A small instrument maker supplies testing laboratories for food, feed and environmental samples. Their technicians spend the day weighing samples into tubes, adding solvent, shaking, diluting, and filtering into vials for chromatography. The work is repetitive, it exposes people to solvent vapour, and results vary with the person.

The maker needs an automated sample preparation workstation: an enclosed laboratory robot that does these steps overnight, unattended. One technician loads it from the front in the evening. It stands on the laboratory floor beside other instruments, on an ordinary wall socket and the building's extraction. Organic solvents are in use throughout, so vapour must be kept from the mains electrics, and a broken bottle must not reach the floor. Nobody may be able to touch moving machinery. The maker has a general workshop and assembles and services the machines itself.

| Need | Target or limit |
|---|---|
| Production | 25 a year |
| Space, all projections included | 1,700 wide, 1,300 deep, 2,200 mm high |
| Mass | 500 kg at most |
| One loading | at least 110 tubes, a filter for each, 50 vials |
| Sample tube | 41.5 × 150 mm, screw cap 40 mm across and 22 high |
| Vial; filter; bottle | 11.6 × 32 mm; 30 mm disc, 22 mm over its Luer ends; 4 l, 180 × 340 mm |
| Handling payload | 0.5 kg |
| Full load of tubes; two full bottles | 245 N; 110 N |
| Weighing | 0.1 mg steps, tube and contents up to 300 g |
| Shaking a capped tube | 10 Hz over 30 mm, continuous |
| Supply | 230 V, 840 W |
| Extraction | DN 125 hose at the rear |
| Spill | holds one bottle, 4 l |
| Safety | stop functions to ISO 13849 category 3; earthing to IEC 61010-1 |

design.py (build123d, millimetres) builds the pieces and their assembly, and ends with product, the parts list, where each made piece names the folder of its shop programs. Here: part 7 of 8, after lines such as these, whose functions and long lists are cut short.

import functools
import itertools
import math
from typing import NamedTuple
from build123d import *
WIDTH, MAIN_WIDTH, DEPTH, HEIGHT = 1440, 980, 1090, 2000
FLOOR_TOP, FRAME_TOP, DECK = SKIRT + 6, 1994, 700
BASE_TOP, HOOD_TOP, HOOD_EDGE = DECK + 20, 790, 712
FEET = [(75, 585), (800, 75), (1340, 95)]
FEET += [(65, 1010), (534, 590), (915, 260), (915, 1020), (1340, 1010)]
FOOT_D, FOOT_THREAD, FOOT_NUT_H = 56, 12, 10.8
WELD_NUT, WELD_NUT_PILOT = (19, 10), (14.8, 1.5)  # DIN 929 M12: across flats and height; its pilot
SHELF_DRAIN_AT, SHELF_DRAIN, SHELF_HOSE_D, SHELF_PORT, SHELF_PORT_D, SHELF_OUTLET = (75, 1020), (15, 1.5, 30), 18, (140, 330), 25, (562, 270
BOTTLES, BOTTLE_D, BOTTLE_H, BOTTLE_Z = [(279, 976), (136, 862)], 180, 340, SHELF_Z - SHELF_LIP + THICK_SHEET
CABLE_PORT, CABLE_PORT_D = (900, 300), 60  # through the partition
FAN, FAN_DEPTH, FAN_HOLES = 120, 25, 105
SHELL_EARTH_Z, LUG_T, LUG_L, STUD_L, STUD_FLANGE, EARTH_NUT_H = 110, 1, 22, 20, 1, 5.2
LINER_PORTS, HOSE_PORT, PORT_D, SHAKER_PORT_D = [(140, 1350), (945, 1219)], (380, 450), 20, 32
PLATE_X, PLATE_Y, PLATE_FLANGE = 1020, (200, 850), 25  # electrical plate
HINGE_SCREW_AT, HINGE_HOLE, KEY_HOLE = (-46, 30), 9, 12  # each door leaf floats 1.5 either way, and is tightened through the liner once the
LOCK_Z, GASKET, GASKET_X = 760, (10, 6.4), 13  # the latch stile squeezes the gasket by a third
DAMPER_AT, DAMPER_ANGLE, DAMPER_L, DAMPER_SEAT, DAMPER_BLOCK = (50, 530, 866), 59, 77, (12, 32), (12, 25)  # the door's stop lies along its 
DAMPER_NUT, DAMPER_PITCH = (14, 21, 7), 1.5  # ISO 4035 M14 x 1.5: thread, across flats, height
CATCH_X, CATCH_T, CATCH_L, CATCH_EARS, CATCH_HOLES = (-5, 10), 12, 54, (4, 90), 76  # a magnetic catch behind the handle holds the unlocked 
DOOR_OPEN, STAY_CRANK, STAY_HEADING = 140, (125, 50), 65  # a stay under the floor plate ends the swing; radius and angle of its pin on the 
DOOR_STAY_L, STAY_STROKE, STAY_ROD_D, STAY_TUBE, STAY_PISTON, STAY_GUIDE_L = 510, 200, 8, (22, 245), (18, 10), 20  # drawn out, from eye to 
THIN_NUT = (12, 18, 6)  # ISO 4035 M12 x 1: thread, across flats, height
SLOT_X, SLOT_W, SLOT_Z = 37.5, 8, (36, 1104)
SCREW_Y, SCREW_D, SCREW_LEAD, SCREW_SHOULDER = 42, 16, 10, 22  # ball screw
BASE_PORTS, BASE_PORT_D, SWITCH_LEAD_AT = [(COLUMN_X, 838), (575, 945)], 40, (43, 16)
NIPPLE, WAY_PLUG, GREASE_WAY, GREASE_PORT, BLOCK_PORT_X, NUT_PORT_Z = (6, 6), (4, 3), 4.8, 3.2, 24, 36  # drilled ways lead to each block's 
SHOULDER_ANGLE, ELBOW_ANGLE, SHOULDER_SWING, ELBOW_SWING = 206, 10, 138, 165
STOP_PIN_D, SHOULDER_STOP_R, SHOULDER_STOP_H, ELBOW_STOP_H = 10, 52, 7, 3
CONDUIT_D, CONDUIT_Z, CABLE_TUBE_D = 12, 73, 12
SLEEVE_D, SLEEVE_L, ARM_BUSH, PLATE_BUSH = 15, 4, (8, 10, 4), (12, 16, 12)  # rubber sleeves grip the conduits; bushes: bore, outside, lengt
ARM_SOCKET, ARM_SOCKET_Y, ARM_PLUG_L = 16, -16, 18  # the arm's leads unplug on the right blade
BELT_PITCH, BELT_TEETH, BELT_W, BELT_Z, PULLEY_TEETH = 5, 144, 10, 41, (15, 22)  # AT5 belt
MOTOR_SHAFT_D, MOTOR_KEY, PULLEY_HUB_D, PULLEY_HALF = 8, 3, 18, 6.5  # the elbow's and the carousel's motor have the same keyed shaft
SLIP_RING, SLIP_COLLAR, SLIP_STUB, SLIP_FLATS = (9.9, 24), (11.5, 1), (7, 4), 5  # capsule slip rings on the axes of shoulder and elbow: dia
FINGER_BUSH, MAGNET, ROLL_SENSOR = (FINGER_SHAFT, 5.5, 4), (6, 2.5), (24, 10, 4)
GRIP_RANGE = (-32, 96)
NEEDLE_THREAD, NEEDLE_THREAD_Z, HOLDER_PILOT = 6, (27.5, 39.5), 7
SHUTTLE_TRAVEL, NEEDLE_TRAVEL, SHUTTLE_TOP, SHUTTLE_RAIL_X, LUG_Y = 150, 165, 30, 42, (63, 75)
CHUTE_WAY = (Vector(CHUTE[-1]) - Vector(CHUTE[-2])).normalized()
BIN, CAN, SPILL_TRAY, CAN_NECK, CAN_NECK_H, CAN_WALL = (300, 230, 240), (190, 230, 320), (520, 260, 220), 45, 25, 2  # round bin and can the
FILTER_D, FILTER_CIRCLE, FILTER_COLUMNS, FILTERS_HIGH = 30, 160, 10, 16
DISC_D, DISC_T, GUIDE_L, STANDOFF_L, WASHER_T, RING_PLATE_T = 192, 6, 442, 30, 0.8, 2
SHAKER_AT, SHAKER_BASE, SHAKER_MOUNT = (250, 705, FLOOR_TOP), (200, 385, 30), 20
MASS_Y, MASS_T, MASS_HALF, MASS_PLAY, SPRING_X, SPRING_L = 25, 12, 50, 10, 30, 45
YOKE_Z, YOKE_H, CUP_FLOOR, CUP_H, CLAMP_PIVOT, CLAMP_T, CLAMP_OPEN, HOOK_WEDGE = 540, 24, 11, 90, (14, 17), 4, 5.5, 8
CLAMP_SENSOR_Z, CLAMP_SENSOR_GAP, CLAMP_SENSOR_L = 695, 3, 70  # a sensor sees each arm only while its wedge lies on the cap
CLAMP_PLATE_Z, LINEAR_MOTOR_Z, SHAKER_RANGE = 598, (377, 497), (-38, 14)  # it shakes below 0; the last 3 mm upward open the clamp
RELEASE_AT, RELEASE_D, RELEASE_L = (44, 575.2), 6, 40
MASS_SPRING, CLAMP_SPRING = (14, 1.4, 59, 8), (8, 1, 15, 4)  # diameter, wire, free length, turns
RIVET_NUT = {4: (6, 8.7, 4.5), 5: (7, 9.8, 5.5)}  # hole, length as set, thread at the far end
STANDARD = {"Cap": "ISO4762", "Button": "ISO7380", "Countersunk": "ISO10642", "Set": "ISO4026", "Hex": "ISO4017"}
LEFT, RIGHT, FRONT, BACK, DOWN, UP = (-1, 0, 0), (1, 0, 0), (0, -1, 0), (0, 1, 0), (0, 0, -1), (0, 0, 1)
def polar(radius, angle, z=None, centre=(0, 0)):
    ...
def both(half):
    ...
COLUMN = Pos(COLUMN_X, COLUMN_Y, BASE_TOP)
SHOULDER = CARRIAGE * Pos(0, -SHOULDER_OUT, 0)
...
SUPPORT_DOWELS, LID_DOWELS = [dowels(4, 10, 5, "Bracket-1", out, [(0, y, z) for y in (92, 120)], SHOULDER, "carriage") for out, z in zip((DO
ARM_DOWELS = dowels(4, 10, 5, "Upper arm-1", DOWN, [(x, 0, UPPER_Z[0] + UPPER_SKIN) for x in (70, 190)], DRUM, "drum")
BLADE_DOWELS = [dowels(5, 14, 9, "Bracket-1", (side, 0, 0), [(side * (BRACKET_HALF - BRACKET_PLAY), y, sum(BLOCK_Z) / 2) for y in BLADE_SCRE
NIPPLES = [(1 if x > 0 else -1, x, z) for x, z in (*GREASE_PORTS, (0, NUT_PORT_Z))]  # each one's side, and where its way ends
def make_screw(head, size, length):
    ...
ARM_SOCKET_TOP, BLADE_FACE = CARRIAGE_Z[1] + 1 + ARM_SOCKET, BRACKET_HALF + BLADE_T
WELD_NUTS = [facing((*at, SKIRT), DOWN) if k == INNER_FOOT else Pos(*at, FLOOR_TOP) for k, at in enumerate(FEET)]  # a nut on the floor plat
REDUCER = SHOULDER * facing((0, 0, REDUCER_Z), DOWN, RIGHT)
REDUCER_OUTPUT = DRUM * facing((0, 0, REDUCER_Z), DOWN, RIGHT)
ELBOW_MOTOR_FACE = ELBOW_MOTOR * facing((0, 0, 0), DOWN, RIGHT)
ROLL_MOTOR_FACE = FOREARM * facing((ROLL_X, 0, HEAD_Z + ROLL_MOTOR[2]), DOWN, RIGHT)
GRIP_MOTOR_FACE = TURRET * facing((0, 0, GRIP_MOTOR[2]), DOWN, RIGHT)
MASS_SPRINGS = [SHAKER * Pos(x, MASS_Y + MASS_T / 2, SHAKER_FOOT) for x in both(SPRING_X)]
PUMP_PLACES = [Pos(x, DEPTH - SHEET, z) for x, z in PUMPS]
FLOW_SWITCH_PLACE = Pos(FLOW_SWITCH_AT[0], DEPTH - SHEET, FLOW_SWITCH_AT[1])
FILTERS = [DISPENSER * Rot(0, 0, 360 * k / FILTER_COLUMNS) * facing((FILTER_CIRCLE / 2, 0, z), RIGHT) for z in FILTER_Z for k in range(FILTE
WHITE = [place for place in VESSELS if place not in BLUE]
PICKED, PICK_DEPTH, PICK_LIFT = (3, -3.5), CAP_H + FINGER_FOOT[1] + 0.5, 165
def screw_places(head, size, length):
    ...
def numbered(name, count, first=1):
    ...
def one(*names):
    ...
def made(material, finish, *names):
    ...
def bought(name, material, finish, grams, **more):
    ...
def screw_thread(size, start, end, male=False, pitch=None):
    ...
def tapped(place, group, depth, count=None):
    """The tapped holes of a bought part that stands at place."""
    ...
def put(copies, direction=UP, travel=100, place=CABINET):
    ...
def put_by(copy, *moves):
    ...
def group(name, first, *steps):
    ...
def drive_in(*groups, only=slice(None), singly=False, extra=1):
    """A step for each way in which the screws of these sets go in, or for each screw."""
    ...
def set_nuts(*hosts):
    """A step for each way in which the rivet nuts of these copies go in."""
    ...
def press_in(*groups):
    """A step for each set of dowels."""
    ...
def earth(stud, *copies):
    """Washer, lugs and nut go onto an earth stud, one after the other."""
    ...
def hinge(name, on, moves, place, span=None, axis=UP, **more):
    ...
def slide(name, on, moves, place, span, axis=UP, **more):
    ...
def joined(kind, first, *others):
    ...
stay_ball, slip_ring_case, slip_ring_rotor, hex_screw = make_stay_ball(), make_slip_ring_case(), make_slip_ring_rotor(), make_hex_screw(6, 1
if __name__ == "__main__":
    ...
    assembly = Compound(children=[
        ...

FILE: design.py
        *[place * make_screw("Cap", 5, 75) for place in screw_places("Cap", 5, 75)],  # Cap screw M5x75
        *[place * make_screw("Cap", 6, 8) for place in screw_places("Cap", 6, 8)],  # Cap screw M6x8
        *[place * make_screw("Cap", 6, 14) for place in screw_places("Cap", 6, 14)],  # Cap screw M6x14
        *[place * make_screw("Cap", 6, 16) for place in screw_places("Cap", 6, 16)],  # Cap screw M6x16
        *[place * make_screw("Cap", 6, 20) for place in screw_places("Cap", 6, 20)],  # Cap screw M6x20
        *[place * make_screw("Cap", 6, 35) for place in screw_places("Cap", 6, 35)],  # Cap screw M6x35
        *[place * make_screw("Cap", 6, 60) for place in screw_places("Cap", 6, 60)],  # Cap screw M6x60
        *[place * make_screw("Countersunk", 3, 6) for place in screw_places("Countersunk", 3, 6)],  # Countersunk screw M3x6
        *[place * make_screw("Countersunk", 3, 8) for place in screw_places("Countersunk", 3, 8)],  # Countersunk screw M3x8
        *[place * make_screw("Countersunk", 3, 10) for place in screw_places("Countersunk", 3, 10)],  # Countersunk screw M3x10
        *[place * make_screw("Countersunk", 3, 14) for place in screw_places("Countersunk", 3, 14)],  # Countersunk screw M3x14
        *[place * make_screw("Countersunk", 4, 12) for place in screw_places("Countersunk", 4, 12)],  # Countersunk screw M4x12
        *[place * make_screw("Countersunk", 4, 14) for place in screw_places("Countersunk", 4, 14)],  # Countersunk screw M4x14
        *[place * make_screw("Countersunk", 4, 16) for place in screw_places("Countersunk", 4, 16)],  # Countersunk screw M4x16
        *[place * make_screw("Countersunk", 4, 20) for place in screw_places("Countersunk", 4, 20)],  # Countersunk screw M4x20
        *[place * make_screw("Countersunk", 5, 14) for place in screw_places("Countersunk", 5, 14)],  # Countersunk screw M5x14
        *[place * make_screw("Countersunk", 5, 20) for place in screw_places("Countersunk", 5, 20)],  # Countersunk screw M5x20
        *[place * make_screw("Countersunk", 6, 45) for place in screw_places("Countersunk", 6, 45)],  # Countersunk screw M6x45
        *[place * hex_screw for place in screw_places("Hex", 6, 16)],  # Hex screw M6x16
        *[place * make_screw("Set", 2, 3) for place in screw_places("Set", 2, 3)],  # Set screw M2x3
        *[place * make_screw("Set", 3, 3) for place in screw_places("Set", 3, 3)],  # Set screw M3x3
        *[place * make_screw("Set", 3, 5) for place in screw_places("Set", 3, 5)],  # Set screw M3x5
        *[place * make_screw("Set", 4, 6) for place in screw_places("Set", 4, 6)],  # Set screw M4x6
        *[place * make_screw("Set", 4, 16) for place in screw_places("Set", 4, 16)],  # Set screw M4x16
    ])

    STEEL, MILD_SHEET, STAINLESS, ALUMINIUM, BENT_ALUMINIUM, ACETAL = "mild steel S235", "steel DC01", "stainless steel 304", "aluminium 6061-T6", "aluminium 5052-H32", "acetal (POM)"
    PAINT, BLACK, BRIGHT, DARK = "white paint", "#202124 paint", "aluminium", "black plastic"
    HINGE = "stainless door hinge 132 mm, 150 degrees, with a thrust collar and a headed drive-in pin"
    DOOR_STAY = f"hydraulic door stay {STAY_ROD_D}/{STAY_TUBE[0]} with M6 rod ends, {DOOR_STAY_L} long, {STAY_STROKE} mm stroke; it runs free, takes 40 J in the last 40 mm outward, and ends on a 3 kN buffer"
    LOCK = "magnetic guard lock with coded strike and floating armature, 24 V 0.3 A, 500 N"
    GUIDEWAY, MINI_GUIDEWAY = "profile rail guide size 15 x 1070 with two blocks, greased through sealed top ports", "miniature rail guide size 12 x 225 with long block, 36 N m in pitch and yaw"
    SERVO_MOTOR = "servo motor 60 mm, 48 V 200 W 0.64 N m, with absolute encoder and 24 V spring brake"
    BALL_SCREW = "ball screw 16 x 10 x 1120 with flanged nut, grease port in its body, ends machined"
    FRAMELESS = "frameless motor 50 x 8, 48 V 0.25 N m, with Hall sensors"
    ENCODER = "magnetic ring encoder 39 x 26, 5 V, absolute, multi-turn"
    STRAIN_WAVE = "hollow strain wave reducer size 14, 100 to 1, sealed, with crossed roller bearing"
    ELBOW_GEARMOTOR = "brushless gear motor 30 mm, 48 V 50 W, backlash-free strain wave gear 100 to 1, 2.6 N m, with keyed shaft and multi-turn encoder"
    ROLL_GEARMOTOR = "flat gear motor 22 mm, 24 V 5 W, 0.3 N m"
    ANGLE_SENSOR = "absolute magnetic angle sensor 3.3 V, 12 bit, I2C, with its diametric magnet"
    ARM_CONNECTOR = "coded M12 hybrid connector, 4 power and 4 signal contacts, 60 V 8 A, right-angle socket on a foot"
    CAPSULE = "capsule slip ring {} x {} in a metal case, 12 gold rings of 1.5 A, 60 V, for CAN, 250 rpm, with sleeved leads".format(*SLIP_RING)
    GRIP_GEARMOTOR = "gear motor 16 mm, 24 V 2 W, 0.25 N m, with encoder"
    LEAD_STEPPER = "stepper motor NEMA 17, 1.5 A, with encoder, lead screw Tr8 x 8 x 222 and nut"
    GEARED_STEPPER = "stepper motor NEMA 17, 1.5 A, with multi-turn encoder and planetary gearbox 19 to 1, keyed shaft"
    LINEAR_MOTOR = "tubular linear motor 50 x 120, 48 V, 60 N, 250 N peak, with encoder and end buffers"
    UNIT_KINDS = {"Supply 48 V": ("power supply 100-240 V to 48 V 12.5 A 600 W, enclosed, at least 85 % efficient", 1500), "Supply 24 V": ("power supply 100-240 V to 24 V 8.8 A 200 W, enclosed, at least 85 % efficient", 720),
                  "Computer": ("industrial computer 24 V 30 W with Ethernet, CAN, RS-485 and 16 inputs and outputs", 1400), "Lift drive": ("servo drive 48 V 6 A, 18 A peak, with brake output", 400),
                  "Shaker drive": ("servo drive 48 V 6 A, 18 A peak, for a linear motor", 400), "Stepper drive": ("three-axis closed-loop stepper drive 24 V 2 A", 380),
                  "Breaker": ("two-pole circuit breaker 230 V 10 A", 230), "Safety relay": ("two-channel safety relay 24 V with feedback loop and monitored reset", 260),
                  "Contactor": ("safety contactor 48 V DC 25 A with mirror contact, 24 V coil", 350), "Inrush limiter": ("inrush current limiter 48 V DC 16 A, with bypass relay", 150),
                  "Drive relay": ("force-guided relay 24 V 8 A, two contacts in series and one for feedback, 24 V coil", 130), "Shunt regulator": ("shunt regulator 48 V, clamps at 53 V, with a 50 W brake resistor", 420),
                  "Terminal block": ("fused distribution terminal block with earth terminals, 24 V and 48 V 20 A; DC fuses of 4 A (48 V) and 2 A (24 V) for the arm", 420)}

    pieces = {
        **made(STEEL, PAINT, "Floor plate", *MEMBERS, "Bearer", "Bearer pad", "Leg", "Damper block", "Stay boss", "Corner gusset", "Post rib", "Shelf gusset", "Shelf drain", "Edge rib", "Rack rib", "Head rib", "Latch stile", "Window stile", "Shaker base"),
        **made("steel S355", PAINT, "Hinge stile", "Stay arm"),  # the open door's stay bends the stile's foot
        **made(MILD_SHEET, PAINT, "Wall liner", "Side shell", "Side lid", "Service cover", "Bottle shelf", "Shelf rim", "Shelf wall", "Door skin", "Door liner", "Column rear cover", "Drive box"),
        **made(MILD_SHEET, BLACK, "Shaker case"),
        **made("galvanised steel DX51D", "zinc steel", "Electrical plate", "Catch plate"),
        **made(STEEL, "blackened steel", "Blade", "Counter-mass"),
        **made(STAINLESS, "stainless steel", "Handle bar", "Handle post", "Rack end plate", "Rack back plate", "Chute", "Chute stay", "Funnel", "Spout", "Spout flange", "Guide rod"),
        **made("stainless steel 303", "stainless steel", "Pivot cup", "Pivot pin", "Elbow shaft", "Cable tube", "Pinion", "Sun gear", "Crank"),
        **made("stainless steel 420", "stainless steel", "Finger gear", "Finger"),  # from bar that comes quenched and tempered
        **made("brass C360", "brass", "Turret"),
        **made(ALUMINIUM, BRIGHT, "Base plate", "Rack hanger", "Column foot", "Column head", "Motor lantern", "Carriage", "Cable arm", "Lower support", "Seal ring", "Shoulder housing", "Rotor hub", "Cable gland", "Drum base", "Conduit clamp", "Upper arm", "Upper arm floor",
               "Motor plate", "Long spacer", "Short spacer", "Elbow cap", "Forearm", "Forearm cover", "Head", "Head lid", "Head cover", "Turret floor", "Tray plate", "Balance shelf", "Tube holder", "Liquid deck", "Mast",
               "Vial post", "Needle arm", "Dispenser plate", "Ring plate", "Carousel hub", "Carousel spacer", "Shaker foot", "Clamping plate",
               "Spine", "Bracket", "Stop pad", "Pulley cradle", "Shuttle", "Tube nest", "Carousel housing"),
        **made(ALUMINIUM, BLACK, "Rack floor", "Column left", "Column right", "Column front", "Column cap", "Lid", "Lower disc", "Upper disc", "Filter guide", "Shaker top"),
        **made("aluminium 7075-T6", BRIGHT, "Yoke", "Tube cup", "Clamp arm"),
        **made(BENT_ALUMINIUM, BRIGHT, "Balance bracket", "Dispenser bracket", "Tray bracket", "Liquid chassis", "Liquid wall", "Liquid lower front", "Liquid upper front"),
        **made(BENT_ALUMINIUM, PAINT, "Left panel", "Right panel", "Rear panel", "Roof", "Roof fascia", "Left hood", "Right hood", "Lower cover", "Bay front", "Balance stay", "Drum shell", "Drum hatch"),
        **made(BENT_ALUMINIUM, BLACK, "Dispenser ring"),
        **made(ACETAL, DARK, "Rack top", "Vial tray", "Wash well", "Shoulder bush"),
        **made("PTFE", "white plastic", "Needle bush"),
        **made(ACETAL, "#b3a57f plastic", "Needle holder"),
        **made("PA12", "white plastic", "Filter slide", "Drip trough", "Ribbon cup"),
        **made("FR4", "green plastic", "Gripper board"),
        "Levelling foot": bought("levelling foot 56 mm, M12 x 50", "steel", DARK, 130, threads=[screw_thread(FOOT_THREAD, (0, 0, 22), (0, 0, 65), True)]),
        "Foot nut": {"bought": "ISO4032 M12"},
        "Weld nut": bought("weld nut M12, DIN 929", STEEL, PAINT, 16, threads=[screw_thread(FOOT_THREAD, (0, 0, -WELD_NUT_PILOT[1]), (0, 0, WELD_NUT[1]))]),
        "Door gasket": bought("self-adhesive soft polyurethane foam strip {} x {}".format(*GASKET), "foam", "grey rubber", 20),
        **{name: bought(f"open grommet for a {hole} mm hole", "rubber", "black rubber", grams) for name, hole, grams in (("Grommet", PORT_D, 1), ("Drain grommet", SHELF_PORT_D, 1.5), ("Shaker grommet", SHAKER_PORT_D, 2), ("Partition grommet", CABLE_PORT_D, 4))},
        **{f"Rivet nut M{size}": bought(f"knurled small-head rivet nut M{size} for sheet of 0.5 to 3 mm, as set", "steel", "zinc steel", grams, threads=[screw_thread(size, (0, 0, threaded - length), (0, 0, -length))])
           for (size, (_, length, threaded)), grams in zip(RIVET_NUT.items(), (1.1, 1.6))},
        **{name: bought(f"plain cable bush {outside} x {inside} x {length}", "rubber", "black rubber", grams)
           for name, (inside, outside, length), grams in (("Arm bush", ARM_BUSH, 0.2), ("Plate bush", PLATE_BUSH, 1.2), ("Port bush", (BASE_PORT_D - 4, BASE_PORT_D, BASE_TOP - DECK), 6))},
        "Conduit sleeve": bought(f"rubber clamping sleeve {SLEEVE_D} x {SLEEVE_L} for a {CONDUIT_D} mm conduit", "rubber", "black rubber", 0.3),
        "Cable clip": bought("nylon P-clip 8 mm, 10 wide, M4, black", "PA6", DARK, 0.75),
        "Guard lock": bought(LOCK, "PA6", "grey plastic", 300),
        "Lock strike": bought(LOCK, "PA6", "grey plastic", 140),
        "Door catch": bought(f"magnetic door catch 150 N, {CATCH_EARS[1]} long, with floating pole shoes", "PA6", "white plastic", 45),
        "Door damper": bought("hydraulic shock absorber M14 x 1.5, 12 mm stroke, 31 J, for 13 to 140 kg, with stop collar", "steel", "blackened steel", 80, threads=[screw_thread(DAMPER_NUT[0], (0, 0, 6), (0, 0, DAMPER_L), True, DAMPER_PITCH)]),
        "Damper nut": {"bought": "ISO4035 M14x1.5"},
        "Door stay case": bought(DOOR_STAY, "steel", BLACK, 330),
        "Door stay rod": bought(DOOR_STAY, "steel", "chrome", 130),
        "Door stay ball": bought(DOOR_STAY, "steel", "chrome", 6),
        "Thin nut": {"bought": "ISO4035 M12x1"},
        "Lamp": bought("LED machine lamp 24 V 12 W, 600 mm", "aluminium", "white plastic", 420),
        "Fan": bought("fan 120 x 25, 24 V 3 W", "PBT-GF30", DARK, 160, threads=tapped(FANS[1], FAN_SCREWS[1], FAN_DEPTH)),
        "Duct spigot": bought("duct spigot DN 125 on a flange for a 120 mm fan", "galvanised steel DX51D", "zinc steel", 150),
        "Flow switch": bought("thermal air flow switch 24 V, adjustable, with two relay contacts", "PA6", "grey plastic", 90, threads=tapped(FLOW_SWITCH_PLACE, FLOW_SWITCH_SCREWS, 9)),
        "Mains inlet": bought("IEC C14 inlet 250 V 10 A with switch, fuse and filter", "PA6", DARK, 70),
        "Earth lock washer": bought("serrated lock washer DIN 6798 A 6.4", "spring steel", "zinc steel", 0.4),
        "Earth lug": bought("crimp ring lug M6 for 2.5 mm2", "copper", "zinc steel", 1.5),
        "Earth nut": {"bought": "ISO4032 M6"},
        "Earth stud": bought(f"weld stud M6 x {STUD_L}, ISO 13918 PT, steel 4.8, copper plated", STEEL, "copper", 3.7, threads=[screw_thread(6, (0, 0, 2), (0, 0, STUD_L), True)]),
        "Stop button": bought("emergency stop button 22 mm, two contacts", "PA6", "red plastic", 60, threads=[screw_thread(22, (0, 0, -12), (0, 0, 0), True, 1.5)]),
        **{name: bought("ring nut M22 x 1.5", "PA6", DARK, 2, threads=[screw_thread(22, (0, 0, 0), (0, 0, 6), pitch=1.5)]) for name in ("Stop button nut", "Ring nut")},
        "Push button": bought("lit push button 22 mm, 24 V, one contact", "PA6", "blue plastic", 35, threads=[screw_thread(22, (0, 0, -12), (0, 0, 0), True, 1.5)]),
        "Network socket": bought("RJ45 panel coupler for a 22 mm hole", "PA6", DARK, 20, threads=[screw_thread(22, (0, 0, -12), (0, 0, 0), True, 1.5)]),
        "Plate spacer": bought("steel hexagon spacer M4 x 40, 8 across flats, with a stud", "steel", "zinc steel", 17, threads=[screw_thread(4, (0, 0, 0), (0, 0, -8), True), screw_thread(4, (0, 0, PLATE_X - MAIN_WIDTH), (0, 0, PLATE_X - MAIN_WIDTH - 10))]),
        "Arm socket": bought(ARM_CONNECTOR, "zinc", DARK, 22, threads=[screw_thread(12, *[(SLOT_X, ARM_SOCKET_Y, ARM_SOCKET_TOP - z) for z in (0, 9)], pitch=1)]),
        "Arm plug": bought("coded M12 hybrid plug, 4 power and 4 signal contacts, 60 V 8 A, for a 12 mm conduit", "PA6", DARK, 8, threads=[screw_thread(12, (0, 0, 0), (0, 0, -7), True, 1)]),
        **{name: bought(f"stop pin M4, head {STOP_PIN_D} x {height} in a 1 mm polyurethane jacket", "steel", "black rubber", grams, threads=[screw_thread(4, (0, 0, 0), (0, 0, -6), True)])
           for name, height, grams in (("Shoulder stop", SHOULDER_STOP_H, 3.6), ("Elbow stop", ELBOW_STOP_H, 1.9))},
        **{f"Dowel {d.size}x{d.length}": {"bought": f"ISO2338 {d.size}x{d.length}"} for d in DOWELS},
        **{name: bought(kind, "steel" if name in UNITS else "PA6", "zinc steel" if name in UNITS else "grey plastic", grams) for name, (kind, grams) in UNIT_KINDS.items()},
        "Mounting rail": bought(f"mounting rail EN 60715 35 x 7.5 x {DIN_RAIL_L}", "steel", "zinc steel", 175),
        "Window": bought("bent toughened glass 5 mm, radius 598", "glass", "clear", 9800),
        "Hinge door leaf": bought(HINGE, STAINLESS, "chrome", 420, threads=tapped(HINGES[0], HINGE_DOOR_SCREWS, 16, 2)),
        "Hinge frame leaf": bought(HINGE, STAINLESS, "chrome", 330, threads=tapped(HINGES[0], HINGE_POST_SCREWS, 12, 2)),
        "Hinge pin": bought(HINGE, STAINLESS, "chrome", 50),
        "Hinge washer": bought("large or penny washer ISO7093 M6, 18 x 1.6, zinc steel", "mild steel", "zinc steel", 2.79),
        "Liner plug": bought(f"blind grommet for a {KEY_HOLE} mm hole, white", "rubber", "white rubber", 0.4),
        "Grease nipple": bought("flush drive-in grease nipple 6 mm, funnel type", "steel", "zinc steel", 1.1),
        "Way plug": bought("drive-in sealing plug {} x {}".format(*WAY_PLUG), "steel", "zinc steel", 0.3),
        "Lift rail": bought(GUIDEWAY, "steel", "steel", 1500),
        "Lift block": bought(GUIDEWAY, "steel", "steel", 180, threads=tapped(BLOCKS[0], BLOCK_SCREWS, 5, 4)),
        "Lift buffer": bought("rubber buffer 15 x 20, M4", "rubber", "black rubber", 7, threads=[screw_thread(4, (0, 0, 0), (0, 0, -8), True)]),
        "Limit switch": bought("flat inductive limit switch 24 V", "zinc", DARK, 15, threads=tapped(COLUMN * Pos(0, 0, SENSOR_Z[0]), SENSOR_SCREWS._replace(places=SENSOR_SCREWS.places[::2]), 4.2)),
        "Lift motor": bought(SERVO_MOTOR, "aluminium", BLACK, 1345),
        "Lift motor shaft": bought(SERVO_MOTOR, "steel", "steel", 105),
        "Coupling": bought("clamping bellows coupling 30 x 35, bores 10 and 14", "aluminium", BRIGHT, 50, threads=tapped(SCREW_AXIS, COUPLING_SCREWS, 9)),
        "Ball screw": bought(BALL_SCREW, "steel", "steel", 1650, threads=[screw_thread(12, (0, 0, SCREW_SHOULDER - 30), (0, 0, SCREW_SHOULDER - 15), True, 1)]),
        "Ball nut": bought(BALL_SCREW, "steel", "steel", 230),
        "Screw lock nut": bought("bearing lock nut M12 x 1", "steel", "blackened steel", 14, threads=[screw_thread(12, (0, 0, 0), (0, 0, 8), pitch=1)]),
        "Elbow lock nut": bought("thin bearing lock nut M20 x 1", "steel", "blackened steel", 8, threads=[screw_thread(20, (0, 0, 0), (0, 0, 5), pitch=1)]),
        **{f"{name} bearing {ring} ring": {"bought": f"BEARING {number}"} for name, number in (("Small", 6001), ("Top", 6000), ("Thin", 6804), ("Pulley", 688), ("Spindle", 6004)) for ring in ("inner", "outer")},
        "Shoulder stator": bought(FRAMELESS, "steel", "copper", 62),
        "Shoulder rotor": bought(FRAMELESS, "steel", "steel", 24),
        "Encoder ring": bought(ENCODER, "steel", "blackened steel", 9),
        "Encoder reader": bought(ENCODER, "PA6", DARK, 4),
        "Reducer housing": bought(STRAIN_WAVE, "steel", "steel", 483),
        "Reducer output": bought(STRAIN_WAVE, "steel", "steel", 142, threads=tapped(REDUCER_OUTPUT, OUTPUT_SCREWS, 4.5)),
        "Reducer input": bought(STRAIN_WAVE, "steel", "steel", 74, threads=tapped(REDUCER, HUB_SCREWS, 4.5)),
        "Joint drive": bought("servo drive module 48 V 5 A, 10 A peak, CAN", "aluminium", "blue plastic", 18),
        "Slip ring case": bought(CAPSULE, "aluminium", BRIGHT, 4),
        "Slip ring rotor": bought(CAPSULE, "PA6", DARK, 2),
        "Elbow motor": bought(ELBOW_GEARMOTOR, "steel", BLACK, 270, threads=tapped(ELBOW_MOTOR_FACE, ELBOW_MOTOR_SCREWS, 6)),
        "Elbow motor shaft": bought(ELBOW_GEARMOTOR, "steel", "steel", 16),
        "Motor pulley": bought("timing pulley AT5, 15 teeth, flanged, bore 8 with keyway", "aluminium", BRIGHT, 15, threads=[screw_thread(3, (-MOTOR_SHAFT_D / 2, 0, -9.5), (-PULLEY_HUB_D / 2, 0, -9.5))]),
        "Elbow pulley": bought("timing pulley AT5, 22 teeth, flanged, bore 20 with keyway", "aluminium", BRIGHT, 20),
        "Belt": bought(f"timing belt AT5 x 10 x {BELT_TEETH * BELT_PITCH}, steel cords", "rubber", "black rubber", 24),
        "Key": bought("parallel key DIN 6885 3 x 3 x 10", "steel", "steel", 0.7),
        "Roll motor": bought(ROLL_GEARMOTOR, "steel", "steel", 48, threads=tapped(ROLL_MOTOR_FACE, ROLL_MOTOR_SCREWS, 4)),
        "Roll motor shaft": bought(ROLL_GEARMOTOR, "steel", "steel", 3),
        "Grip motor": bought(GRIP_GEARMOTOR, "steel", "steel", 28, threads=tapped(GRIP_MOTOR_FACE, GRIP_MOTOR_SCREWS, 4)),
        "Grip motor shaft": bought(GRIP_GEARMOTOR, "steel", "steel", 1.2),
        "Circlip": bought("circlip DIN 471 20 x 1.2", "spring steel", "blackened steel", 1.3),
        "Finger bush": bought("wrapped bush {} x {} x {}, PTFE lined".format(*FINGER_BUSH), "steel", "steel", 0.3),
        "Roll sensor": bought(ANGLE_SENSOR, "PA6", DARK, 1.5, threads=tapped(FOREARM, ROLL_SENSOR_SCREWS, ROLL_SENSOR[2])),
        "Roll magnet": bought(ANGLE_SENSOR, "steel", "steel", 0.5),
        "Tray pin": {"bought": "ISO2338 4x16"},
        "Clamp pin": {"bought": "ISO2338 4x20"},
        "Release pin": {"bought": f"ISO2338 {RELEASE_D}x{RELEASE_L}"},
        "Stop nut": {"bought": "ISO4032 M5"},
        "Standoff washer": {"bought": "ISO7089 M4"},
        "Balance": bought("weighing module 410 g, 0.1 mg, 24 V", STAINLESS, "#6d727b paint", 2100, threads=tapped(WEIGHING, BALANCE_SCREWS, 9) + tapped(WEIGHING, PAN_SCREW, 6)),
        "Miniature rail": bought(MINI_GUIDEWAY, "steel", "steel", 140),
        "Miniature block": bought(MINI_GUIDEWAY, "steel", "steel", 54, threads=tapped(MINI_BLOCKS[0], MINI_BLOCK_SCREWS[0], 4)),
        "Stepper": bought(LEAD_STEPPER, "steel", BLACK, 280, threads=tapped(STEPPERS[0], STEPPER_SCREWS[0], 5)),
        "Lead screw": bought(LEAD_STEPPER, "steel", "steel", 90),
        "Lead nut": bought(LEAD_STEPPER, "brass", "brass", 12),
        "Needle": bought("septum-piercing needle 4.4 x 242, bore 1.2, with vent grooves, Luer cone, M6 shank and 1/4-28 fitting", "stainless steel 316", "stainless steel", 30,
                         threads=[screw_thread(NEEDLE_THREAD, *[(0, 0, z) for z in NEEDLE_THREAD_Z[::-1]], True)]),
        "Level probe": bought("capacitive level sensor 24 V, M6 stud, with a lead to the needle", "PA6", "#b3a57f plastic", 12, threads=[screw_thread(6, (0, 0, 0), (0, 0, -10), True)]),
        "Syringe pump": bought("syringe pump 24 V 20 W, 25 ml, with selector valve", "aluminium", "light grey paint", 900, threads=tapped(PUMP_PLACES[0], PUMP_SCREWS, 9, 2)),
        "Sample loop": bought("sample loop 10 ml, PTFE hose of 1.6 mm bore on a spool, with 1/4-28 fittings", "PTFE", "white plastic", 140, threads=tapped(SAMPLE_LOOP_PLACE, SAMPLE_LOOP_SCREWS, 7.9)),
        "Standoff": bought("brass hexagon spacer M4 x 30, 7 across flats, tapped at both ends", "brass", "brass", 9.2, threads=[screw_thread(4, (0, 0, z), (0, 0, z + depth)) for z, depth in ((0, 10), (STANDOFF_L, -10))]),
        "Carousel motor": bought(GEARED_STEPPER, "steel", BLACK, 480, threads=tapped(CAROUSEL_MOTOR, CAROUSEL_MOTOR_SCREWS, 5)),
        "Carousel motor shaft": bought(GEARED_STEPPER, "steel", "steel", 20),
        "Shaker mount": bought("rubber mount 25 x 20, M6", "rubber", "black rubber", 25, threads=[screw_thread(6, (0, 0, 0), (0, 0, -12), True), screw_thread(6, (0, 0, SHAKER_MOUNT), (0, 0, SHAKER_MOUNT - 8))]),
        "Guide roller": bought("profiled track roller for a 12 mm rod, bore 5", "steel", "steel", 35),
        "Mass spring": bought("compression spring {} x {}, free length {}".format(*MASS_SPRING[:3]), "spring steel", "steel", 4),
        "Clamp spring": bought("compression spring {} x {}, free length {}".format(*CLAMP_SPRING[:3]), "spring steel", "steel", 0.6),
        "Yoke follower": bought("cam follower 13 x 9, M5 stud", "steel", "steel", 10, threads=[screw_thread(5, (0, 0, 0), (0, 0, -10), True)]),
        "Clamp sensor": bought(f"inductive sensor M12 x 1 x {CLAMP_SENSOR_L}, 24 V, 8 mm range on all metals", "brass", "chrome", 40, threads=[screw_thread(THIN_NUT[0], (0, 0, 5), (0, 0, CLAMP_SENSOR_L), True, 1)]),
        "Linear motor": bought(LINEAR_MOTOR, "aluminium", BLACK, 1300, threads=tapped(SHAKER, LINEAR_MOTOR_SCREWS, 9)),
        "Slider": bought(LINEAR_MOTOR, STAINLESS, "stainless steel", 330, threads=tapped(SHAKER, CUP_SCREW, 16)),
        "Sample tube": bought("sample tube 120 ml", "HDPE", DARK, 24, prop=True),
        "White cap": bought("screw cap 40 mm with a slit butyl and PTFE septum", "HDPE", "white plastic", 8, prop=True),
        "Blue cap": bought("screw cap 40 mm with a slit butyl and PTFE septum, blue", "HDPE", "#58b2e0 plastic", 8, prop=True),
        "Vial": bought("snap-ring vial 2 ml", "glass", "#3a2412 plastic", 2.3, prop=True),
        "Vial cap": bought("snap cap 11 mm with septum", "HDPE", "white plastic", 0.25, prop=True),
        "Filter": bought("syringe filter 30 mm", "PP", "#58b2e0 plastic", 3, prop=True),
        "Bottle": bought("amber solvent bottle 4 l, with vented hose cap and dip tube", "glass", "#5b4f2c plastic", 1300, prop=True),
        "Spill tray": bought("spill tray {} x {} x {}, 28 l".format(*SPILL_TRAY), "PP", "white plastic", 830),
        "Waste bin": bought("waste bin 16 l", "PP", "white plastic", 580, prop=True),
        "Waste can": bought("waste solvent can 12 l", "HDPE", "white plastic", 600, threads=[screw_thread(CAN_NECK, *[(0, 0, CAN[2] + z) for z in (CAN_NECK_H, 5)], True, 4)]),
        "Can cap": bought("GL45 waste cap with three hose ports, charcoal vent filter and 24 V level switch", "PP", "blue plastic", 35, threads=[screw_thread(CAN_NECK, (0, 0, -15), (0, 0, 0), pitch=4)]),

        **{s.kind: {"bought": f"{STANDARD[s.head]} M{s.size}x{s.length}"} for s in FASTENINGS},
    }

    RIBS = ["Edge rib-1", "Rack rib-1", "Rack rib-2", "Head rib-1", "Edge rib-2"]
    TUBES = dict(zip(VESSELS, numbered("Sample tube", len(VESSELS))))
    CAPS = dict(zip(WHITE + BLUE, numbered("White cap", len(WHITE)) + numbered("Blue cap", len(BLUE))))
    IN_RACK = [place for place in VESSELS if place != "shaker"]
    HINGE_WASHERS, LINER_PLUGS, GREASE_NIPPLES = numbered("Hinge washer", len(HINGE_HOLES)), numbered("Liner plug", len(HINGE_HOLES)), numbered("Grease nipple", len(NIPPLES))
    bodies = {
        "frame": ["Floor plate-1"],
        "door": [*one("Door skin", "Door liner", "Latch stile", "Hinge stile", "Window stile", "Window", "Handle bar", "Lock strike", "Stop pad", "Door catch", "Rack top", "Rack floor"), *RIBS, *numbered("Handle post", 2), *numbered("Hinge door leaf", 4),
                 *HINGE_WASHERS, *LINER_PLUGS, "Stay arm-1", "Door stay ball-2", "Rack end plate-1", *numbered("Rack hanger", 4), *numbered("Rack back plate", 2), *[names[place] for place in IN_RACK if place != PICKED for names in (TUBES, CAPS)]],
        "stay case": ["Door stay case-1"],
        "stay rod": ["Door stay rod-1"],
        "picked tube": [TUBES[PICKED], CAPS[PICKED]],
        "lift screw": [*one("Ball screw", "Screw lock nut", "Coupling", "Lift motor shaft", "Top bearing inner ring"), *numbered("Small bearing inner ring", 2)],
        "carriage": [*one("Carriage", "Ball nut", "Bracket", "Lid", "Seal ring", "Lower support", "Pivot cup", "Shoulder housing", "Shoulder stator", "Encoder reader", "Reducer housing", "Cable gland", "Cable tube", "Joint drive"),
                     *numbered("Lift block", 4), *numbered("Blade", 2), *numbered("Cable clip", 2, 2), *one("Cable arm", "Conduit sleeve", "Arm socket", "Arm plug", "Shoulder stop", "Way plug", "Slip ring case"), *GREASE_NIPPLES, "Small bearing outer ring-3"],
        "shoulder rotor": one("Shoulder rotor", "Rotor hub", "Encoder ring", "Reducer input"),
        "drum": [*one("Upper arm", "Upper arm floor", "Reducer output", "Drum base", "Pivot pin", "Drum shell", "Drum hatch", "Conduit clamp", "Motor plate", "Elbow motor", "Belt", "Elbow cap", "Arm bush", "Shoulder bush"),
                 *one("Pulley cradle", "Pulley bearing outer ring", "Elbow stop"), "Joint drive-2", "Small bearing inner ring-3", *numbered("Conduit sleeve", 3, 2), *numbered("Thin bearing outer ring", 2), *numbered("Slip ring rotor", 2)],
        "elbow rotor": one("Elbow motor shaft", "Motor pulley", "Pulley bearing inner ring"),
        "forearm": [*one("Forearm", "Forearm cover", "Elbow shaft", "Elbow pulley", "Key", "Long spacer", "Short spacer", "Elbow lock nut", "Gripper board", "Head", "Head lid", "Head cover", "Roll motor", "Roll sensor"),
                    "Arm bush-2", "Slip ring case-2", "Ribbon cup-1", *numbered("Thin bearing inner ring", 2), *numbered("Thin bearing outer ring", 2, 3)],
        "roll rotor": one("Roll motor shaft", "Pinion"),
        "turret": [*one("Turret", "Turret floor", "Circlip", "Grip motor", "Roll magnet"), *numbered("Finger bush", 6), *numbered("Thin bearing inner ring", 2, 3)],
        "sun": one("Grip motor shaft", "Sun gear"),
        **{f"finger {k}": [f"Finger gear-{k}", f"Crank-{k}", f"Finger-{k}"] for k in (1, 2, 3)},
        "shuttle": one("Shuttle", "Tube nest", "Vial post", "Wash well", "Miniature block", "Lead nut"),
        "shuttle screw": ["Lead screw-1"],
        "needle arm": ["Needle arm-1", "Miniature block-2", "Lead nut-2", *numbered("Level probe", 2), *numbered("Needle holder", 2), *numbered("Needle", 2)],
        "needle screw": ["Lead screw-2"],
        "carousel": [*one("Carousel motor shaft", "Carousel hub", "Carousel spacer", "Upper disc"), "Circlip-2", *numbered("Spindle bearing inner ring", 2), *numbered("Lower disc", 3), *numbered("Filter guide", FILTER_COLUMNS), *numbered("Filter", len(FILTERS))],
        "counter-mass": [*one("Counter-mass", "Linear motor"), *numbered("Guide roller", 4), *numbered("Release pin", 2), "Plate bush-2"],
        "slider": [*one("Slider", "Yoke", "Yoke follower", "Tube cup"), *numbered("Clamp pin", 2), *numbered("Clamp spring", 2), TUBES["shaker"], CAPS["shaker"]],
        **{f"clamp arm {k}": [f"Clamp arm-{k}"] for k in (1, 2)},
    }
    for s in FASTENINGS + DOWELS:
        bodies[s.body] += s.names
    NUTS = {name: nut for size, nuts in RIVET_NUTS.items() for name, nut in zip(numbered(f"Rivet nut M{size}", len(nuts)), nuts)}
    for name, (_, _, body) in NUTS.items():
        bodies[body].append(name)

    LEFT_RAILS, REAR_RAILS = one("Left deck rail", "Shelf rail", "Left top rail"), one("Rear deck rail", "Rear rail", "Rear top rail")
    RIGHT_RAILS, POSTS = one("Floor rail", "Right deck rail", "Balance rail", "Dispenser rail", "Right top rail"), one(*list(MEMBERS)[:6])
    joins = [
        *joined("weld", "Floor plate-1", *POSTS, "Floor rail-1", *numbered("Leg", 2), "Stay boss-1"),
        *joined("weld", "Floor plate-1", *numbered("Weld nut", len(FEET))),
        *joined("weld", "Latch post-1", *LEFT_RAILS, "Lamp rail-1", "Damper block-1"),
        *joined("weld", "Left rear post-1", *LEFT_RAILS, *REAR_RAILS),
        *joined("weld", "Right rear post-1", *RIGHT_RAILS, *REAR_RAILS),
        *joined("weld", "Hinge post-1", *RIGHT_RAILS),
        *joined("weld", "Side rail-1", "Front short post-1", "Rear short post-1"),
        *joined("weld", "Lamp rail-1", "Right top rail-1"),
        *[join for k in (1, 2) for join in joined("weld", f"Bearer-{k}", f"Leg-{k}", f"Bearer pad-{k}", "Rear deck rail-1")],
        *[join for k, post in enumerate(one("Right rear post", "Left rear post")) for join in joined("weld", f"Corner gusset-{k + 1}", post, "Rear rail-1")],
        *joined("weld", "Right rear post-1", "Post rib-1"),
        *joined("weld", "Bottle shelf-1", *one("Shelf wall", "Shelf rim", "Shelf drain", "Shelf gusset")),
        *joined("weld", "Shelf wall-1", "Shelf rim-1"),
        *joined("weld", "Roof-1", "Roof fascia-1"),
        *joined("weld", "Spout-1", "Spout flange-1", "Funnel-1"),
        *joined("weld", "Chute-1", "Chute stay-1"),
        *[[sheet, f"Earth stud-{k + 1}", "weld"] for k, sheet in enumerate(one("Side lid", "Service cover", "Side shell"))],
        *joined("weld", "Door skin-1", *RIBS, *one("Latch stile", "Hinge stile", "Window stile")),
        *joined("weld", "Hinge stile-1", *RIBS, "Stay arm-1"),
        *joined("weld", "Latch stile-1", *RIBS),
        *joined("glue", "Door skin-1", "Window-1"),
        *joined("glue", "Left panel-1", "Door gasket-1"),
        *joined("glue", "Shoulder housing-1", "Shoulder stator-1"),
        *joined("glue", "Rotor hub-1", "Shoulder rotor-1", "Encoder ring-1"),
        *joined("glue", "Cable gland-1", "Cable tube-1"),
        *[[seat, f"Slip ring case-{k + 1}", "glue"] for k, seat in enumerate(one("Cable tube", "Elbow shaft"))],  # low-strength retaining compound, so that a worn one pushes out
        *joined("glue", "Grip motor-1", "Roll magnet-1"),
        *joined("snap", "Side shell-1", "Mains inlet-1"),
        *joined("snap", "Mounting rail-1", *one(*DIN_UNITS), "Contactor-2"),
        *joined("snap", "Door liner-1", *LINER_PLUGS),
        *joined("snap", "Turret-1", "Circlip-1"),
        *joined("snap", "Carousel hub-1", "Circlip-2"),
        *joined("snap", "Wall liner-1", *numbered("Grommet", 2)),
        *[[wall, grommet, "snap"] for wall, grommet in (("Drive box-1", "Grommet-3"), ("Lower cover-1", "Grommet-4"), ("Right panel-1", "Partition grommet-1"), ("Shaker case-1", "Shaker grommet-1"),
                                                      ("Left hood-1", "Drain grommet-1"), ("Lower cover-1", "Drain grommet-2"))],
        *[[host, name, "crimp"] for name, (host, _, _) in NUTS.items()],
        *joined("clamp", "Coupling-1", "Ball screw-1", "Lift motor shaft-1"),
        *[[f"Crank-{k}", f"Finger gear-{k}", "clamp"] for k in (1, 2, 3)],
        *joined("press", "Carriage-1", *GREASE_NIPPLES, "Way plug-1"),
        *joined("press", "Ball screw-1", "Top bearing inner ring-1"),
        *joined("press", "Pivot pin-1", "Drum base-1", "Small bearing inner ring-3"),
        *joined("press", "Base plate-1", *numbered("Port bush", 2)),
        *[[host, f"{name}-{k + 1}", "press"] for name, hosts in (("Conduit sleeve", ("Cable gland", "Conduit clamp", "Conduit clamp", "Elbow cap")), ("Arm bush", ("Upper arm", "Head")), ("Shoulder bush", ("Upper arm",)), ("Plate bush", ("Mast", "Counter-mass")))
          for k, host in enumerate(one(*hosts))],
        *joined("press", "Upper arm floor-1", "Thin bearing outer ring-1"),
        *joined("press", "Upper arm-1", "Thin bearing outer ring-2"),
        *joined("press", "Tray plate-1", *numbered("Tray pin", 2)),
        *joined("press", "Pulley cradle-1", "Pulley bearing outer ring-1"),
        *joined("press", "Carousel hub-1", *numbered("Spindle bearing inner ring", 2)),
        *joined("press", "Turret floor-1", *numbered("Finger bush", 3)),
        *joined("press", "Turret-1", *numbered("Finger bush", 3, 4)),
        *joined("press", "Shuttle-1", "Wash well-1"),
        *[[leaf, pin, "press"] for leaf, pin in zip(numbered("Hinge frame leaf", 4), numbered("Hinge pin", 4))],
        *[[d.host, name, "press"] for d in DOWELS for name in d.names],
        *joined("press", "Yoke-1", *numbered("Clamp pin", 2)),
        *joined("press", "Counter-mass-1", *numbered("Release pin", 2)),
        *[[f"Crank-{k}", f"Finger-{k}", "press"] for k in (1, 2, 3)],
        *joined("rests", "Vial tray-1", "Tray plate-1"),
        *[[bottle, "Bottle shelf-1", "rests"] for bottle in numbered("Bottle", len(BOTTLES))],
        ["Spill tray-1", "Floor plate-1", "rests"],
        *[[can, "Spill tray-1", "rests"] for can in one("Waste bin", "Waste can")],
    ]

    AHEAD = 270 - SHOULDER_ANGLE
    SHOULDER_RANGE, ELBOW_RANGE = (AHEAD - SHOULDER_SWING, AHEAD + SHOULDER_SWING), (-ELBOW_SWING - ELBOW_ANGLE, ELBOW_SWING - ELBOW_ANGLE)

    joints = [
        hinge("door", "frame", "door", HINGES[0], (0, DOOR_OPEN)),
        hinge("stay case", "frame", "stay case", STAY_EYES[0]),
        slide("stay rod", "stay case", "stay rod", STAY_EYES[0], None, RIGHT),
        slide("tube", "door", "picked tube", VESSELS[PICKED], (0, PICK_LIFT), comes_out=True, holds_by="hand"),  # the gripper lifts it, as it can any tube
        slide("lift", "frame", "carriage", SHOULDER, LIFT_RANGE, after={"shoulder": 180 - SHOULDER_ANGLE, "elbow": -15 - ELBOW_ANGLE}),  # the arm swings clear of the rack first
        hinge("lift screw", "frame", "lift screw", SCREW_AXIS),
        hinge("shoulder", "carriage", "drum", SHOULDER, SHOULDER_RANGE),
        hinge("shoulder rotor", "carriage", "shoulder rotor", SHOULDER),
        hinge("elbow", "drum", "forearm", FOREARM, ELBOW_RANGE),
        hinge("elbow rotor", "drum", "elbow rotor", ELBOW_MOTOR),
        hinge("roll", "forearm", "turret", TURRET, both(180)),
        hinge("roll rotor", "forearm", "roll rotor", PINION),
        hinge("grip", "turret", "sun", TURRET, GRIP_RANGE),
        *[hinge(f"finger {k + 1}", "turret", f"finger {k + 1}", place) for k, place in enumerate(FINGERS)],
        slide("needle lift", "frame", "needle arm", MINI_BLOCKS[1], (0, NEEDLE_TRAVEL), RIGHT),
        hinge("needle screw", "frame", "needle screw", STEPPERS[1]),
        slide("shuttle", "frame", "shuttle", MINI_BLOCKS[0], (0, SHUTTLE_TRAVEL), RIGHT, after={"needle lift": NEEDLE_TRAVEL}),
        hinge("shuttle screw", "frame", "shuttle screw", STEPPERS[0], axis=DOWN),
        hinge("carousel", "frame", "carousel", DISPENSER),
        slide("counter-mass", "frame", "counter-mass", MASS_SPRINGS[0], both(MASS_PLAY)),
        slide("shaker", "counter-mass", "slider", YOKE, SHAKER_RANGE),
        *[hinge(f"clamp arm {k + 1}", "slider", f"clamp arm {k + 1}", place, (0, CLAMP_OPEN), BACK) for k, place in enumerate(CLAMP_ARMS)],
    ]

    order = [
        {"put": ["Floor plate-1"]},
        put(POSTS + numbered("Leg", 2)),
        put(LEFT_RAILS, LEFT), put(RIGHT_RAILS + ["Side rail-1"], RIGHT), put(REAR_RAILS, BACK), put(["Lamp rail-1", *numbered("Bearer", 2)]), put([*numbered("Corner gusset", 2), "Post rib-1"], BACK, 50),
        put(numbered("Bearer pad", 2), UP, 20), put("Damper block-1", RIGHT, 20), put("Stay boss-1", DOWN, 20),  # the welded frame is then milled and drilled
        *[put(f"{nut}-{k + 1}", side, 20, place) for nut, side in (("Weld nut", UP), ("Foot nut", DOWN)) for k, place in enumerate(WELD_NUTS)], put(numbered("Levelling foot", len(FEET)), DOWN, 40),
        put("Base plate-1"), *drive_in(BASE_SCREWS), put(numbered("Port bush", 2), UP, 25), *press_in(BASE_DOWELS),
        group("right panel", "Right panel-1", put([*one("Stop button", "Partition grommet"), *numbered("Push button", 2)], RIGHT, 40), put(["Stop button nut-1", *numbered("Ring nut", 2)], LEFT, 40), *drive_in(PANEL_EARTH_SCREW), *earth(3, "Earth nut-2")),
        put_by("@right panel", (55, 0, 0), (0, 0, 2000)), *drive_in(RIGHT_REAR_SCREWS),
        put(numbered("Hinge frame leaf", 4), FRONT, 20), *drive_in(HINGE_POST_SCREWS, extra=200),  # while the frame is open behind the post; lined up on a rod through their knuckles

        group("shaker drive", "Counter-mass-1", put(one("Linear motor", "Slider"), FRONT), *drive_in(LINEAR_MOTOR_SCREWS, SPRING_SPIGOTS[1]), put(numbered("Guide roller", 4), FRONT, 30), *drive_in(ROLLER_SCREWS),
              put("Yoke-1"), put("Yoke follower-1", BACK, 30), put("Tube cup-1"), *drive_in(CUP_SCREW), put(TUBES["shaker"]), put(CAPS["shaker"], UP, 30),  # in use the robot sets the tube between the opened arms
              put(numbered("Clamp spring", 2), UP, 12), put("Clamp arm-1", RIGHT, 40), put("Clamp arm-2", LEFT, 40), put(numbered("Clamp pin", 2), FRONT, 25), put([*numbered("Release pin", 2), "Plate bush-2"], BACK, 45)),
        group("shaker frame", "Shaker foot-1", put(numbered("Guide rod", 2)), *drive_in(ROD_SCREWS[0], SPRING_SPIGOTS[0]), put(numbered("Mass spring", 2), UP, 20), put("@shaker drive", UP, 600)),
        *[group(f"shaker case {k + 1}", f"Shaker case-{k + 1}", put(f"Clamp sensor-{k + 1}", UP, 60, place), put(f"Thin nut-{2 * k + 1}", DOWN, 60, place), put(f"Thin nut-{2 * k + 2}", UP, 20, place)) for k, place in enumerate(CLAMP_SENSORS)],
        group("shaker", "Shaker base-1", put(numbered("Shaker mount", 4), UP, 20), put("@shaker frame"), *drive_in(MOUNT_SCREWS), put("Clamping plate-1", UP, 200), *drive_in(ROD_SCREWS[1]),
              put("@shaker case 1", BACK), put("Shaker grommet-1", BACK, 10), put("@shaker case 2", FRONT), *drive_in(*SHAKER_CASE_SCREWS[:2]), put("Shaker top-1", UP, 30), *drive_in(SHAKER_CASE_SCREWS[2])),
        put("@shaker", FRONT, 1100), *drive_in(SHAKER_BASE_SCREWS),
        group("bay front", "Bay front-1", *set_nuts("Bay front-1")), put_by("@bay front", (0, 0, 30), (-20, 0, 0), (0, -200, 0)), *drive_in(COVER_RIGHT_SCREWS),
        put_by("Lower cover-1", (0, 0, 30), (0, -700, 0)), *drive_in(COVER_LEFT_SCREWS, BAY_SCREWS), put(["Grommet-4", "Drain grommet-2"], FRONT, 10),
        put_by("Left hood-1", (0, 0, 100), (35, 0, 0), (0, -1100, 0)), *drive_in(LEFT_HOOD_SCREWS, singly=True), put("Drain grommet-1", UP, 10),
        group("spout", "Spout flange-1", put("Spout-1", tuple(SPOUT_WAY), 150), put("Funnel-1", tuple(-CHUTE_WAY), 10)),
        put_by("@spout", tuple(SPOUT_WAY * 130), (0, 0, 250), (0, -800, 0)), *drive_in(SPOUT_SCREWS, singly=True, extra=130),
        put_by("Right hood-1", (0, 0, 30), (-45, 0, 0), (0, 0, 100), (0, -1100, 0)), *drive_in(RIGHT_HOOD_SCREWS, singly=True, extra=120),
        put_by("Wall liner-1", (-350, 0, 0), (0, 0, -50), (0, -1100, 0)), *drive_in(LINER_SCREWS), put(numbered("Grommet", 2), LEFT, 10), put("Balance stay-1", LEFT, 20), *drive_in(STAY_SCREWS),

        group("carriage", "Carriage-1", *[put(name, (side, 0, 0), 10) for name, (side, _, _) in zip(GREASE_NIPPLES, NIPPLES)], put("Way plug-1", BACK, 10),
              put(one("Ball screw", "Ball nut"), DOWN, 750), *drive_in(NUT_SCREWS), put("Blade-1", LEFT, 20), put("Blade-2", RIGHT, 20), *drive_in(*BLADE_INNER_SCREWS)),
        group("column foot", "Column foot-1", *[put([f"Small bearing {ring} ring-{k}" for ring in ("inner", "outer")], DOWN, 30) for k in (1, 2)], put("Lift buffer-1", UP, 10)),
        group("column head", "Column head-1", put(one("Top bearing inner ring", "Top bearing outer ring"), DOWN, 20), put("Lift buffer-2", DOWN, 10)),
        group("column front", "Column front-1", put(numbered("Limit switch", 2), BACK, 10), *drive_in(SENSOR_SCREWS)),
        group("column", "Spine-1", put(numbered("Lift rail", 2), FRONT, 30), *drive_in(RAIL_SCREWS), put(numbered("Lift block", 4), UP, 650), put("@carriage", FRONT), *drive_in(BLOCK_SCREWS),
              put_by("Cable arm-1", (0, 0, 2), (0, 100, 0)), *drive_in(CABLE_ARM_SCREWS), put("Cable clip-1", BACK, 15), put(numbered("Cable clip", 2, 2), UP, 15), *drive_in(*CLIP_SCREWS),
              put("@column foot", DOWN), put("@column head"), *press_in(FOOT_DOWELS, HEAD_DOWELS), *drive_in(SPINE_SCREWS), put("Screw lock nut-1", DOWN, 40), put("Motor lantern-1", DOWN), put("Coupling-1", DOWN, 50),
              put(one("Lift motor", "Lift motor shaft"), DOWN, 40), *drive_in(SERVO_SCREWS), *drive_in(COUPLING_SCREWS, extra=30), put("Column left-1", LEFT, 20), put("Column right-1", RIGHT, 20), *drive_in(*SIDE_SCREWS),
              put("@column front", FRONT), *drive_in(FRONT_SCREWS), put("Arm socket-1", RIGHT, 20), *drive_in(ARM_SOCKET_SCREWS)),
        put("@column", UP, 1500), *drive_in(FOOT_SCREWS, singly=True, extra=220),
        *[step for k, cover in enumerate(numbered("Column rear cover", 2)) for step in (group(f"rear cover {k + 1}", cover, *set_nuts(cover)), put(f"@rear cover {k + 1}", UP, 1300))],
        *drive_in(REAR_COVER_SCREWS, singly=True, extra=220), put("Column cap-1"), *drive_in(COLUMN_CAP_SCREWS, CAP_REAR_SCREWS),

        group("turret floor", "Turret floor-1", put(numbered("Finger bush", 3), DOWN, 10)),
        group("gripper", "Turret-1", put(numbered("Finger bush", 3, 4), DOWN, 10), put(one("Grip motor", "Grip motor shaft"), UP, 40), *drive_in(GRIP_MOTOR_SCREWS), put("Roll magnet-1", UP, 10),
              put("Sun gear-1", DOWN, 15), *drive_in(SUN_SET_SCREW), put(numbered("Finger gear", 3), DOWN, 20),
              put("@turret floor", DOWN, 20), *drive_in(TURRET_SCREWS), put(numbered("Crank", 3), DOWN, 10), *drive_in(*CRANK_SCREWS), put(numbered("Finger", 3), DOWN, 10)),
        group("head", "Head-1", put("Arm bush-2", LEFT, 20, FOREARM), *[put([f"Thin bearing {ring} ring-{k}" for ring in ("inner", "outer")], UP, 40) for k in (3, 4)], *drive_in(KEEPER_SCREWS), put(one("Roll motor", "Roll motor shaft"), UP, 50),
              *drive_in(ROLL_MOTOR_SCREWS), put("Pinion-1", DOWN, 20), *drive_in(PINION_SET_SCREW, extra=16), put("@gripper", DOWN, 50), put("Circlip-1", UP, 25), put("Head cover-1", DOWN, 70), *drive_in(HEAD_COVER_SCREWS),
              put("Ribbon cup-1", UP, 25)),  # the grip motor's lead is wound into it with the roll at mid-range
        group("head lid", "Head lid-1", put("Roll sensor-1", DOWN, 10), *drive_in(ROLL_SENSOR_SCREWS)),
        group("forearm", "Forearm-1", put("Elbow shaft-1", UP, 10), *drive_in(ELBOW_SCREWS, ELBOW_STOP), put("Gripper board-1", DOWN, 40), *drive_in(BOARD_SCREWS), put("@head", RIGHT, 20, FOREARM), *drive_in(TONGUE_SCREWS),
              put("@head lid", UP, 10), put("Forearm cover-1", DOWN, 10), *drive_in(HEAD_LID_SCREWS, FORE_COVER_SCREWS)),
        group("rotor", "Rotor hub-1", put("Shoulder rotor-1", UP, 25), put("Encoder ring-1", UP, 10)),
        group("shoulder", "Shoulder housing-1", put(one("Reducer housing", "Reducer input", "Reducer output"), DOWN, 40), *drive_in(REDUCER_SCREWS), put("Shoulder stator-1", UP, 45), put("@rotor", UP, 55), *drive_in(HUB_SCREWS),
              *press_in(HOUSING_DOWELS)),
        group("arm floor", "Upper arm floor-1", put(["Thin bearing inner ring-1", "Thin bearing outer ring-1"], DOWN, 10), put("Elbow stop-1", DOWN, 10)),
        group("cradle", "Pulley cradle-1", put(one("Pulley bearing inner ring", "Pulley bearing outer ring"), UP, 25)),
        group("elbow drive", "Motor plate-1", put(one("Elbow motor", "Elbow motor shaft"), UP, 30), *drive_in(ELBOW_MOTOR_SCREWS)),
        group("upper arm", "Upper arm-1", put(["Thin bearing inner ring-2", "Thin bearing outer ring-2"], UP, 10), put("Arm bush-1", BACK, 10, DRUM), put("Shoulder bush-1", UP, 15), put("@shoulder", UP, 10), *drive_in(OUTPUT_SCREWS),
              *press_in(ARM_DOWELS)),
        group("drum base", "Drum base-1", put("Pivot pin-1", DOWN, 25), put("Joint drive-2", UP, 10), *drive_in(JOINT_DRIVE_SCREWS[1], SHOULDER_STOPS)),
        group("drum shell", "Drum shell-1", put("Conduit clamp-1", LEFT, 20, DRUM), *drive_in(CLAMP_SCREWS), *[put(sleeve, LEFT, 15, DRUM) for sleeve in numbered("Conduit sleeve", 2, 2)]),
        group("lid", "Lid-1", put("Seal ring-1", DOWN, 20), *drive_in(SEAL_SCREWS), put(one("Encoder reader", "Joint drive"), DOWN, 40), *drive_in(READER_SCREWS, JOINT_DRIVE_SCREWS[0])),
        group("cable tube", "Cable gland-1", put("Cable tube-1", DOWN, 10), put(one("Slip ring case", "Slip ring rotor"), DOWN, 30)),  # glued on the bench, square in a vee block
        group("bracket", "Bracket-1", *press_in(LID_DOWELS, SUPPORT_DOWELS, *BLADE_DOWELS)),
        group("support", "Lower support-1", put("Shoulder stop-1", UP, 10)),
        group("arm", "@forearm", put("@arm floor", UP, 60), put("Long spacer-1", UP, 50), put("Key-1", RIGHT, 10, FOREARM), put("Elbow pulley-1", UP, 35), put("Short spacer-1", UP, 20),
              put("@cradle", UP, 30), put("Motor pulley-1", UP, 25), {"put": ["Belt-1"], "in_place": "threaded"},  # the belt is laid slack round both pulleys, on the open floor
              put("@upper arm", UP, 60), *drive_in(ARM_FLOOR_SCREWS), put("@elbow drive", UP, 130), *drive_in(PULLEY_SET_SCREW, extra=15),
              *drive_in(TENSION_SCREW, extra=15), *drive_in(MOTOR_PLATE_SCREWS, extra=100),  # 120 N in each run, then the plate is clamped
              put("Elbow lock nut-1", UP, 10), put(["Slip ring case-2", "Slip ring rotor-2"], UP, 30), put("Elbow cap-1", UP, 15), *drive_in(ELBOW_CAP_SCREWS), put("Conduit sleeve-4", UP, 10),
              put("@drum base", DOWN, 20), *drive_in(DRUM_BASE_SCREWS), put("@drum shell", UP, 160), *drive_in(DRUM_SHELL_SCREWS), put("@lid", UP, 40),
              *drive_in(HOUSING_SCREWS), put("@cable tube", UP, 125), *drive_in(GLAND_SCREWS), put("Conduit sleeve-1", UP, 10), put_by("Drum hatch-1", (0, 0, -5), polar(80, SHOULDER_ANGLE + 180, 0)), *drive_in(HATCH_SCREWS),
              put("@bracket", DOWN, 150), *drive_in(LID_SCREWS), put("@support", DOWN, 30), *drive_in(SUPPORT_SCREWS),
              put(["Small bearing inner ring-3", "Small bearing outer ring-3"], DOWN, 15), put("Pivot cup-1", DOWN, 15), *drive_in(CUP_SCREWS)),
        put("@arm", FRONT, 700), *drive_in(*BLADE_OUTER_SCREWS, extra=60), put("Arm plug-1", UP, 15),

        group("needle arm", "Needle arm-1", put(numbered("Needle holder", 2) + numbered("Level probe", 2), UP, 15), *drive_in(HOLDER_SCREWS), put(numbered("Needle", 2), UP, 260)),
        group("shuttle", "Shuttle-1", put("Vial post-1", UP, 10), *drive_in(VIAL_POST_SCREW, extra=25)),
        group("mast", "Mast-1", put("Miniature rail-2", FRONT, 20), *drive_in(MINI_RAIL_SCREWS[1]), put(["Stepper-1", "Lead screw-1"], BACK, 230), *drive_in(STEPPER_SCREWS[0]), put("Plate bush-1", BACK, 15)),
        group("deck", "Liquid deck-1", put(["Stepper-2", "Lead screw-2"], DOWN, 230), *drive_in(STEPPER_SCREWS[1]), put(numbered("Needle bush", 2), UP, 15), *drive_in(NEEDLE_BUSH_SCREWS)),
        group("chute", "Chute-1", put("Chute stay-1", LEFT, 30)),
        group("liquid module", "Liquid chassis-1", put("Miniature rail-1", UP, 220), *drive_in(MINI_RAIL_SCREWS[0]), put("Miniature block-1", FRONT, 70), *drive_in(SHUTTLE_STOPS), put(numbered("Stop nut", 2), DOWN, 10),
              put("Drip trough-1", UP, 240), *drive_in(TROUGH_SCREWS), put("@shuttle", UP, 220), *drive_in(MINI_BLOCK_SCREWS[0], extra=70),
              put("@mast", BACK, 230), *drive_in(MAST_SCREWS), put("Lead nut-1", FRONT, 80), *drive_in(LEAD_NUT_SCREWS[0]), put("@deck", UP, 300), put("@chute", DOWN, 230), put("Liquid wall-1", RIGHT, 40), *drive_in(*LIQUID_WALL_SCREWS), *drive_in(CHUTE_SET_SCREW, extra=6),
              *drive_in(NEEDLE_STOPS, only=slice(1)), put("Miniature block-2", UP, 230), put("@needle arm", UP, 250), *drive_in(MINI_BLOCK_SCREWS[1]), put("Lead nut-2", UP, 200), *drive_in(LEAD_NUT_SCREWS[1]), *drive_in(NEEDLE_STOPS, only=slice(1, 2)),
              put(one("Liquid lower front", "Liquid upper front"), FRONT, 10), *drive_in(*LIQUID_FRONT_SCREWS)),
        put("@liquid module", UP, 1300), *drive_in(LIQUID_SCREWS, extra=160), *drive_in(CHUTE_STAY_SCREWS), put(one("Tube nest", "Wash well"), UP, 200), *drive_in(NEST_SCREW, extra=180),

        put(numbered("Balance bracket", 2) + numbered("Dispenser bracket", 2), LEFT, 20), *drive_in(WALL_SCREWS),
        group("balance", "Balance shelf-1", put("Balance-1"), *drive_in(BALANCE_SCREWS), put("Tube holder-1"), *drive_in(PAN_SCREW)),
        group("wheel", "Lower disc-1", put("Carousel hub-1", UP, 55), *drive_in(CAROUSEL_HUB_SCREWS)),
        group("carousel drive", "Carousel housing-1", put(one("Carousel motor", "Carousel motor shaft"), DOWN, 40), *drive_in(CAROUSEL_MOTOR_SCREWS, extra=40)),
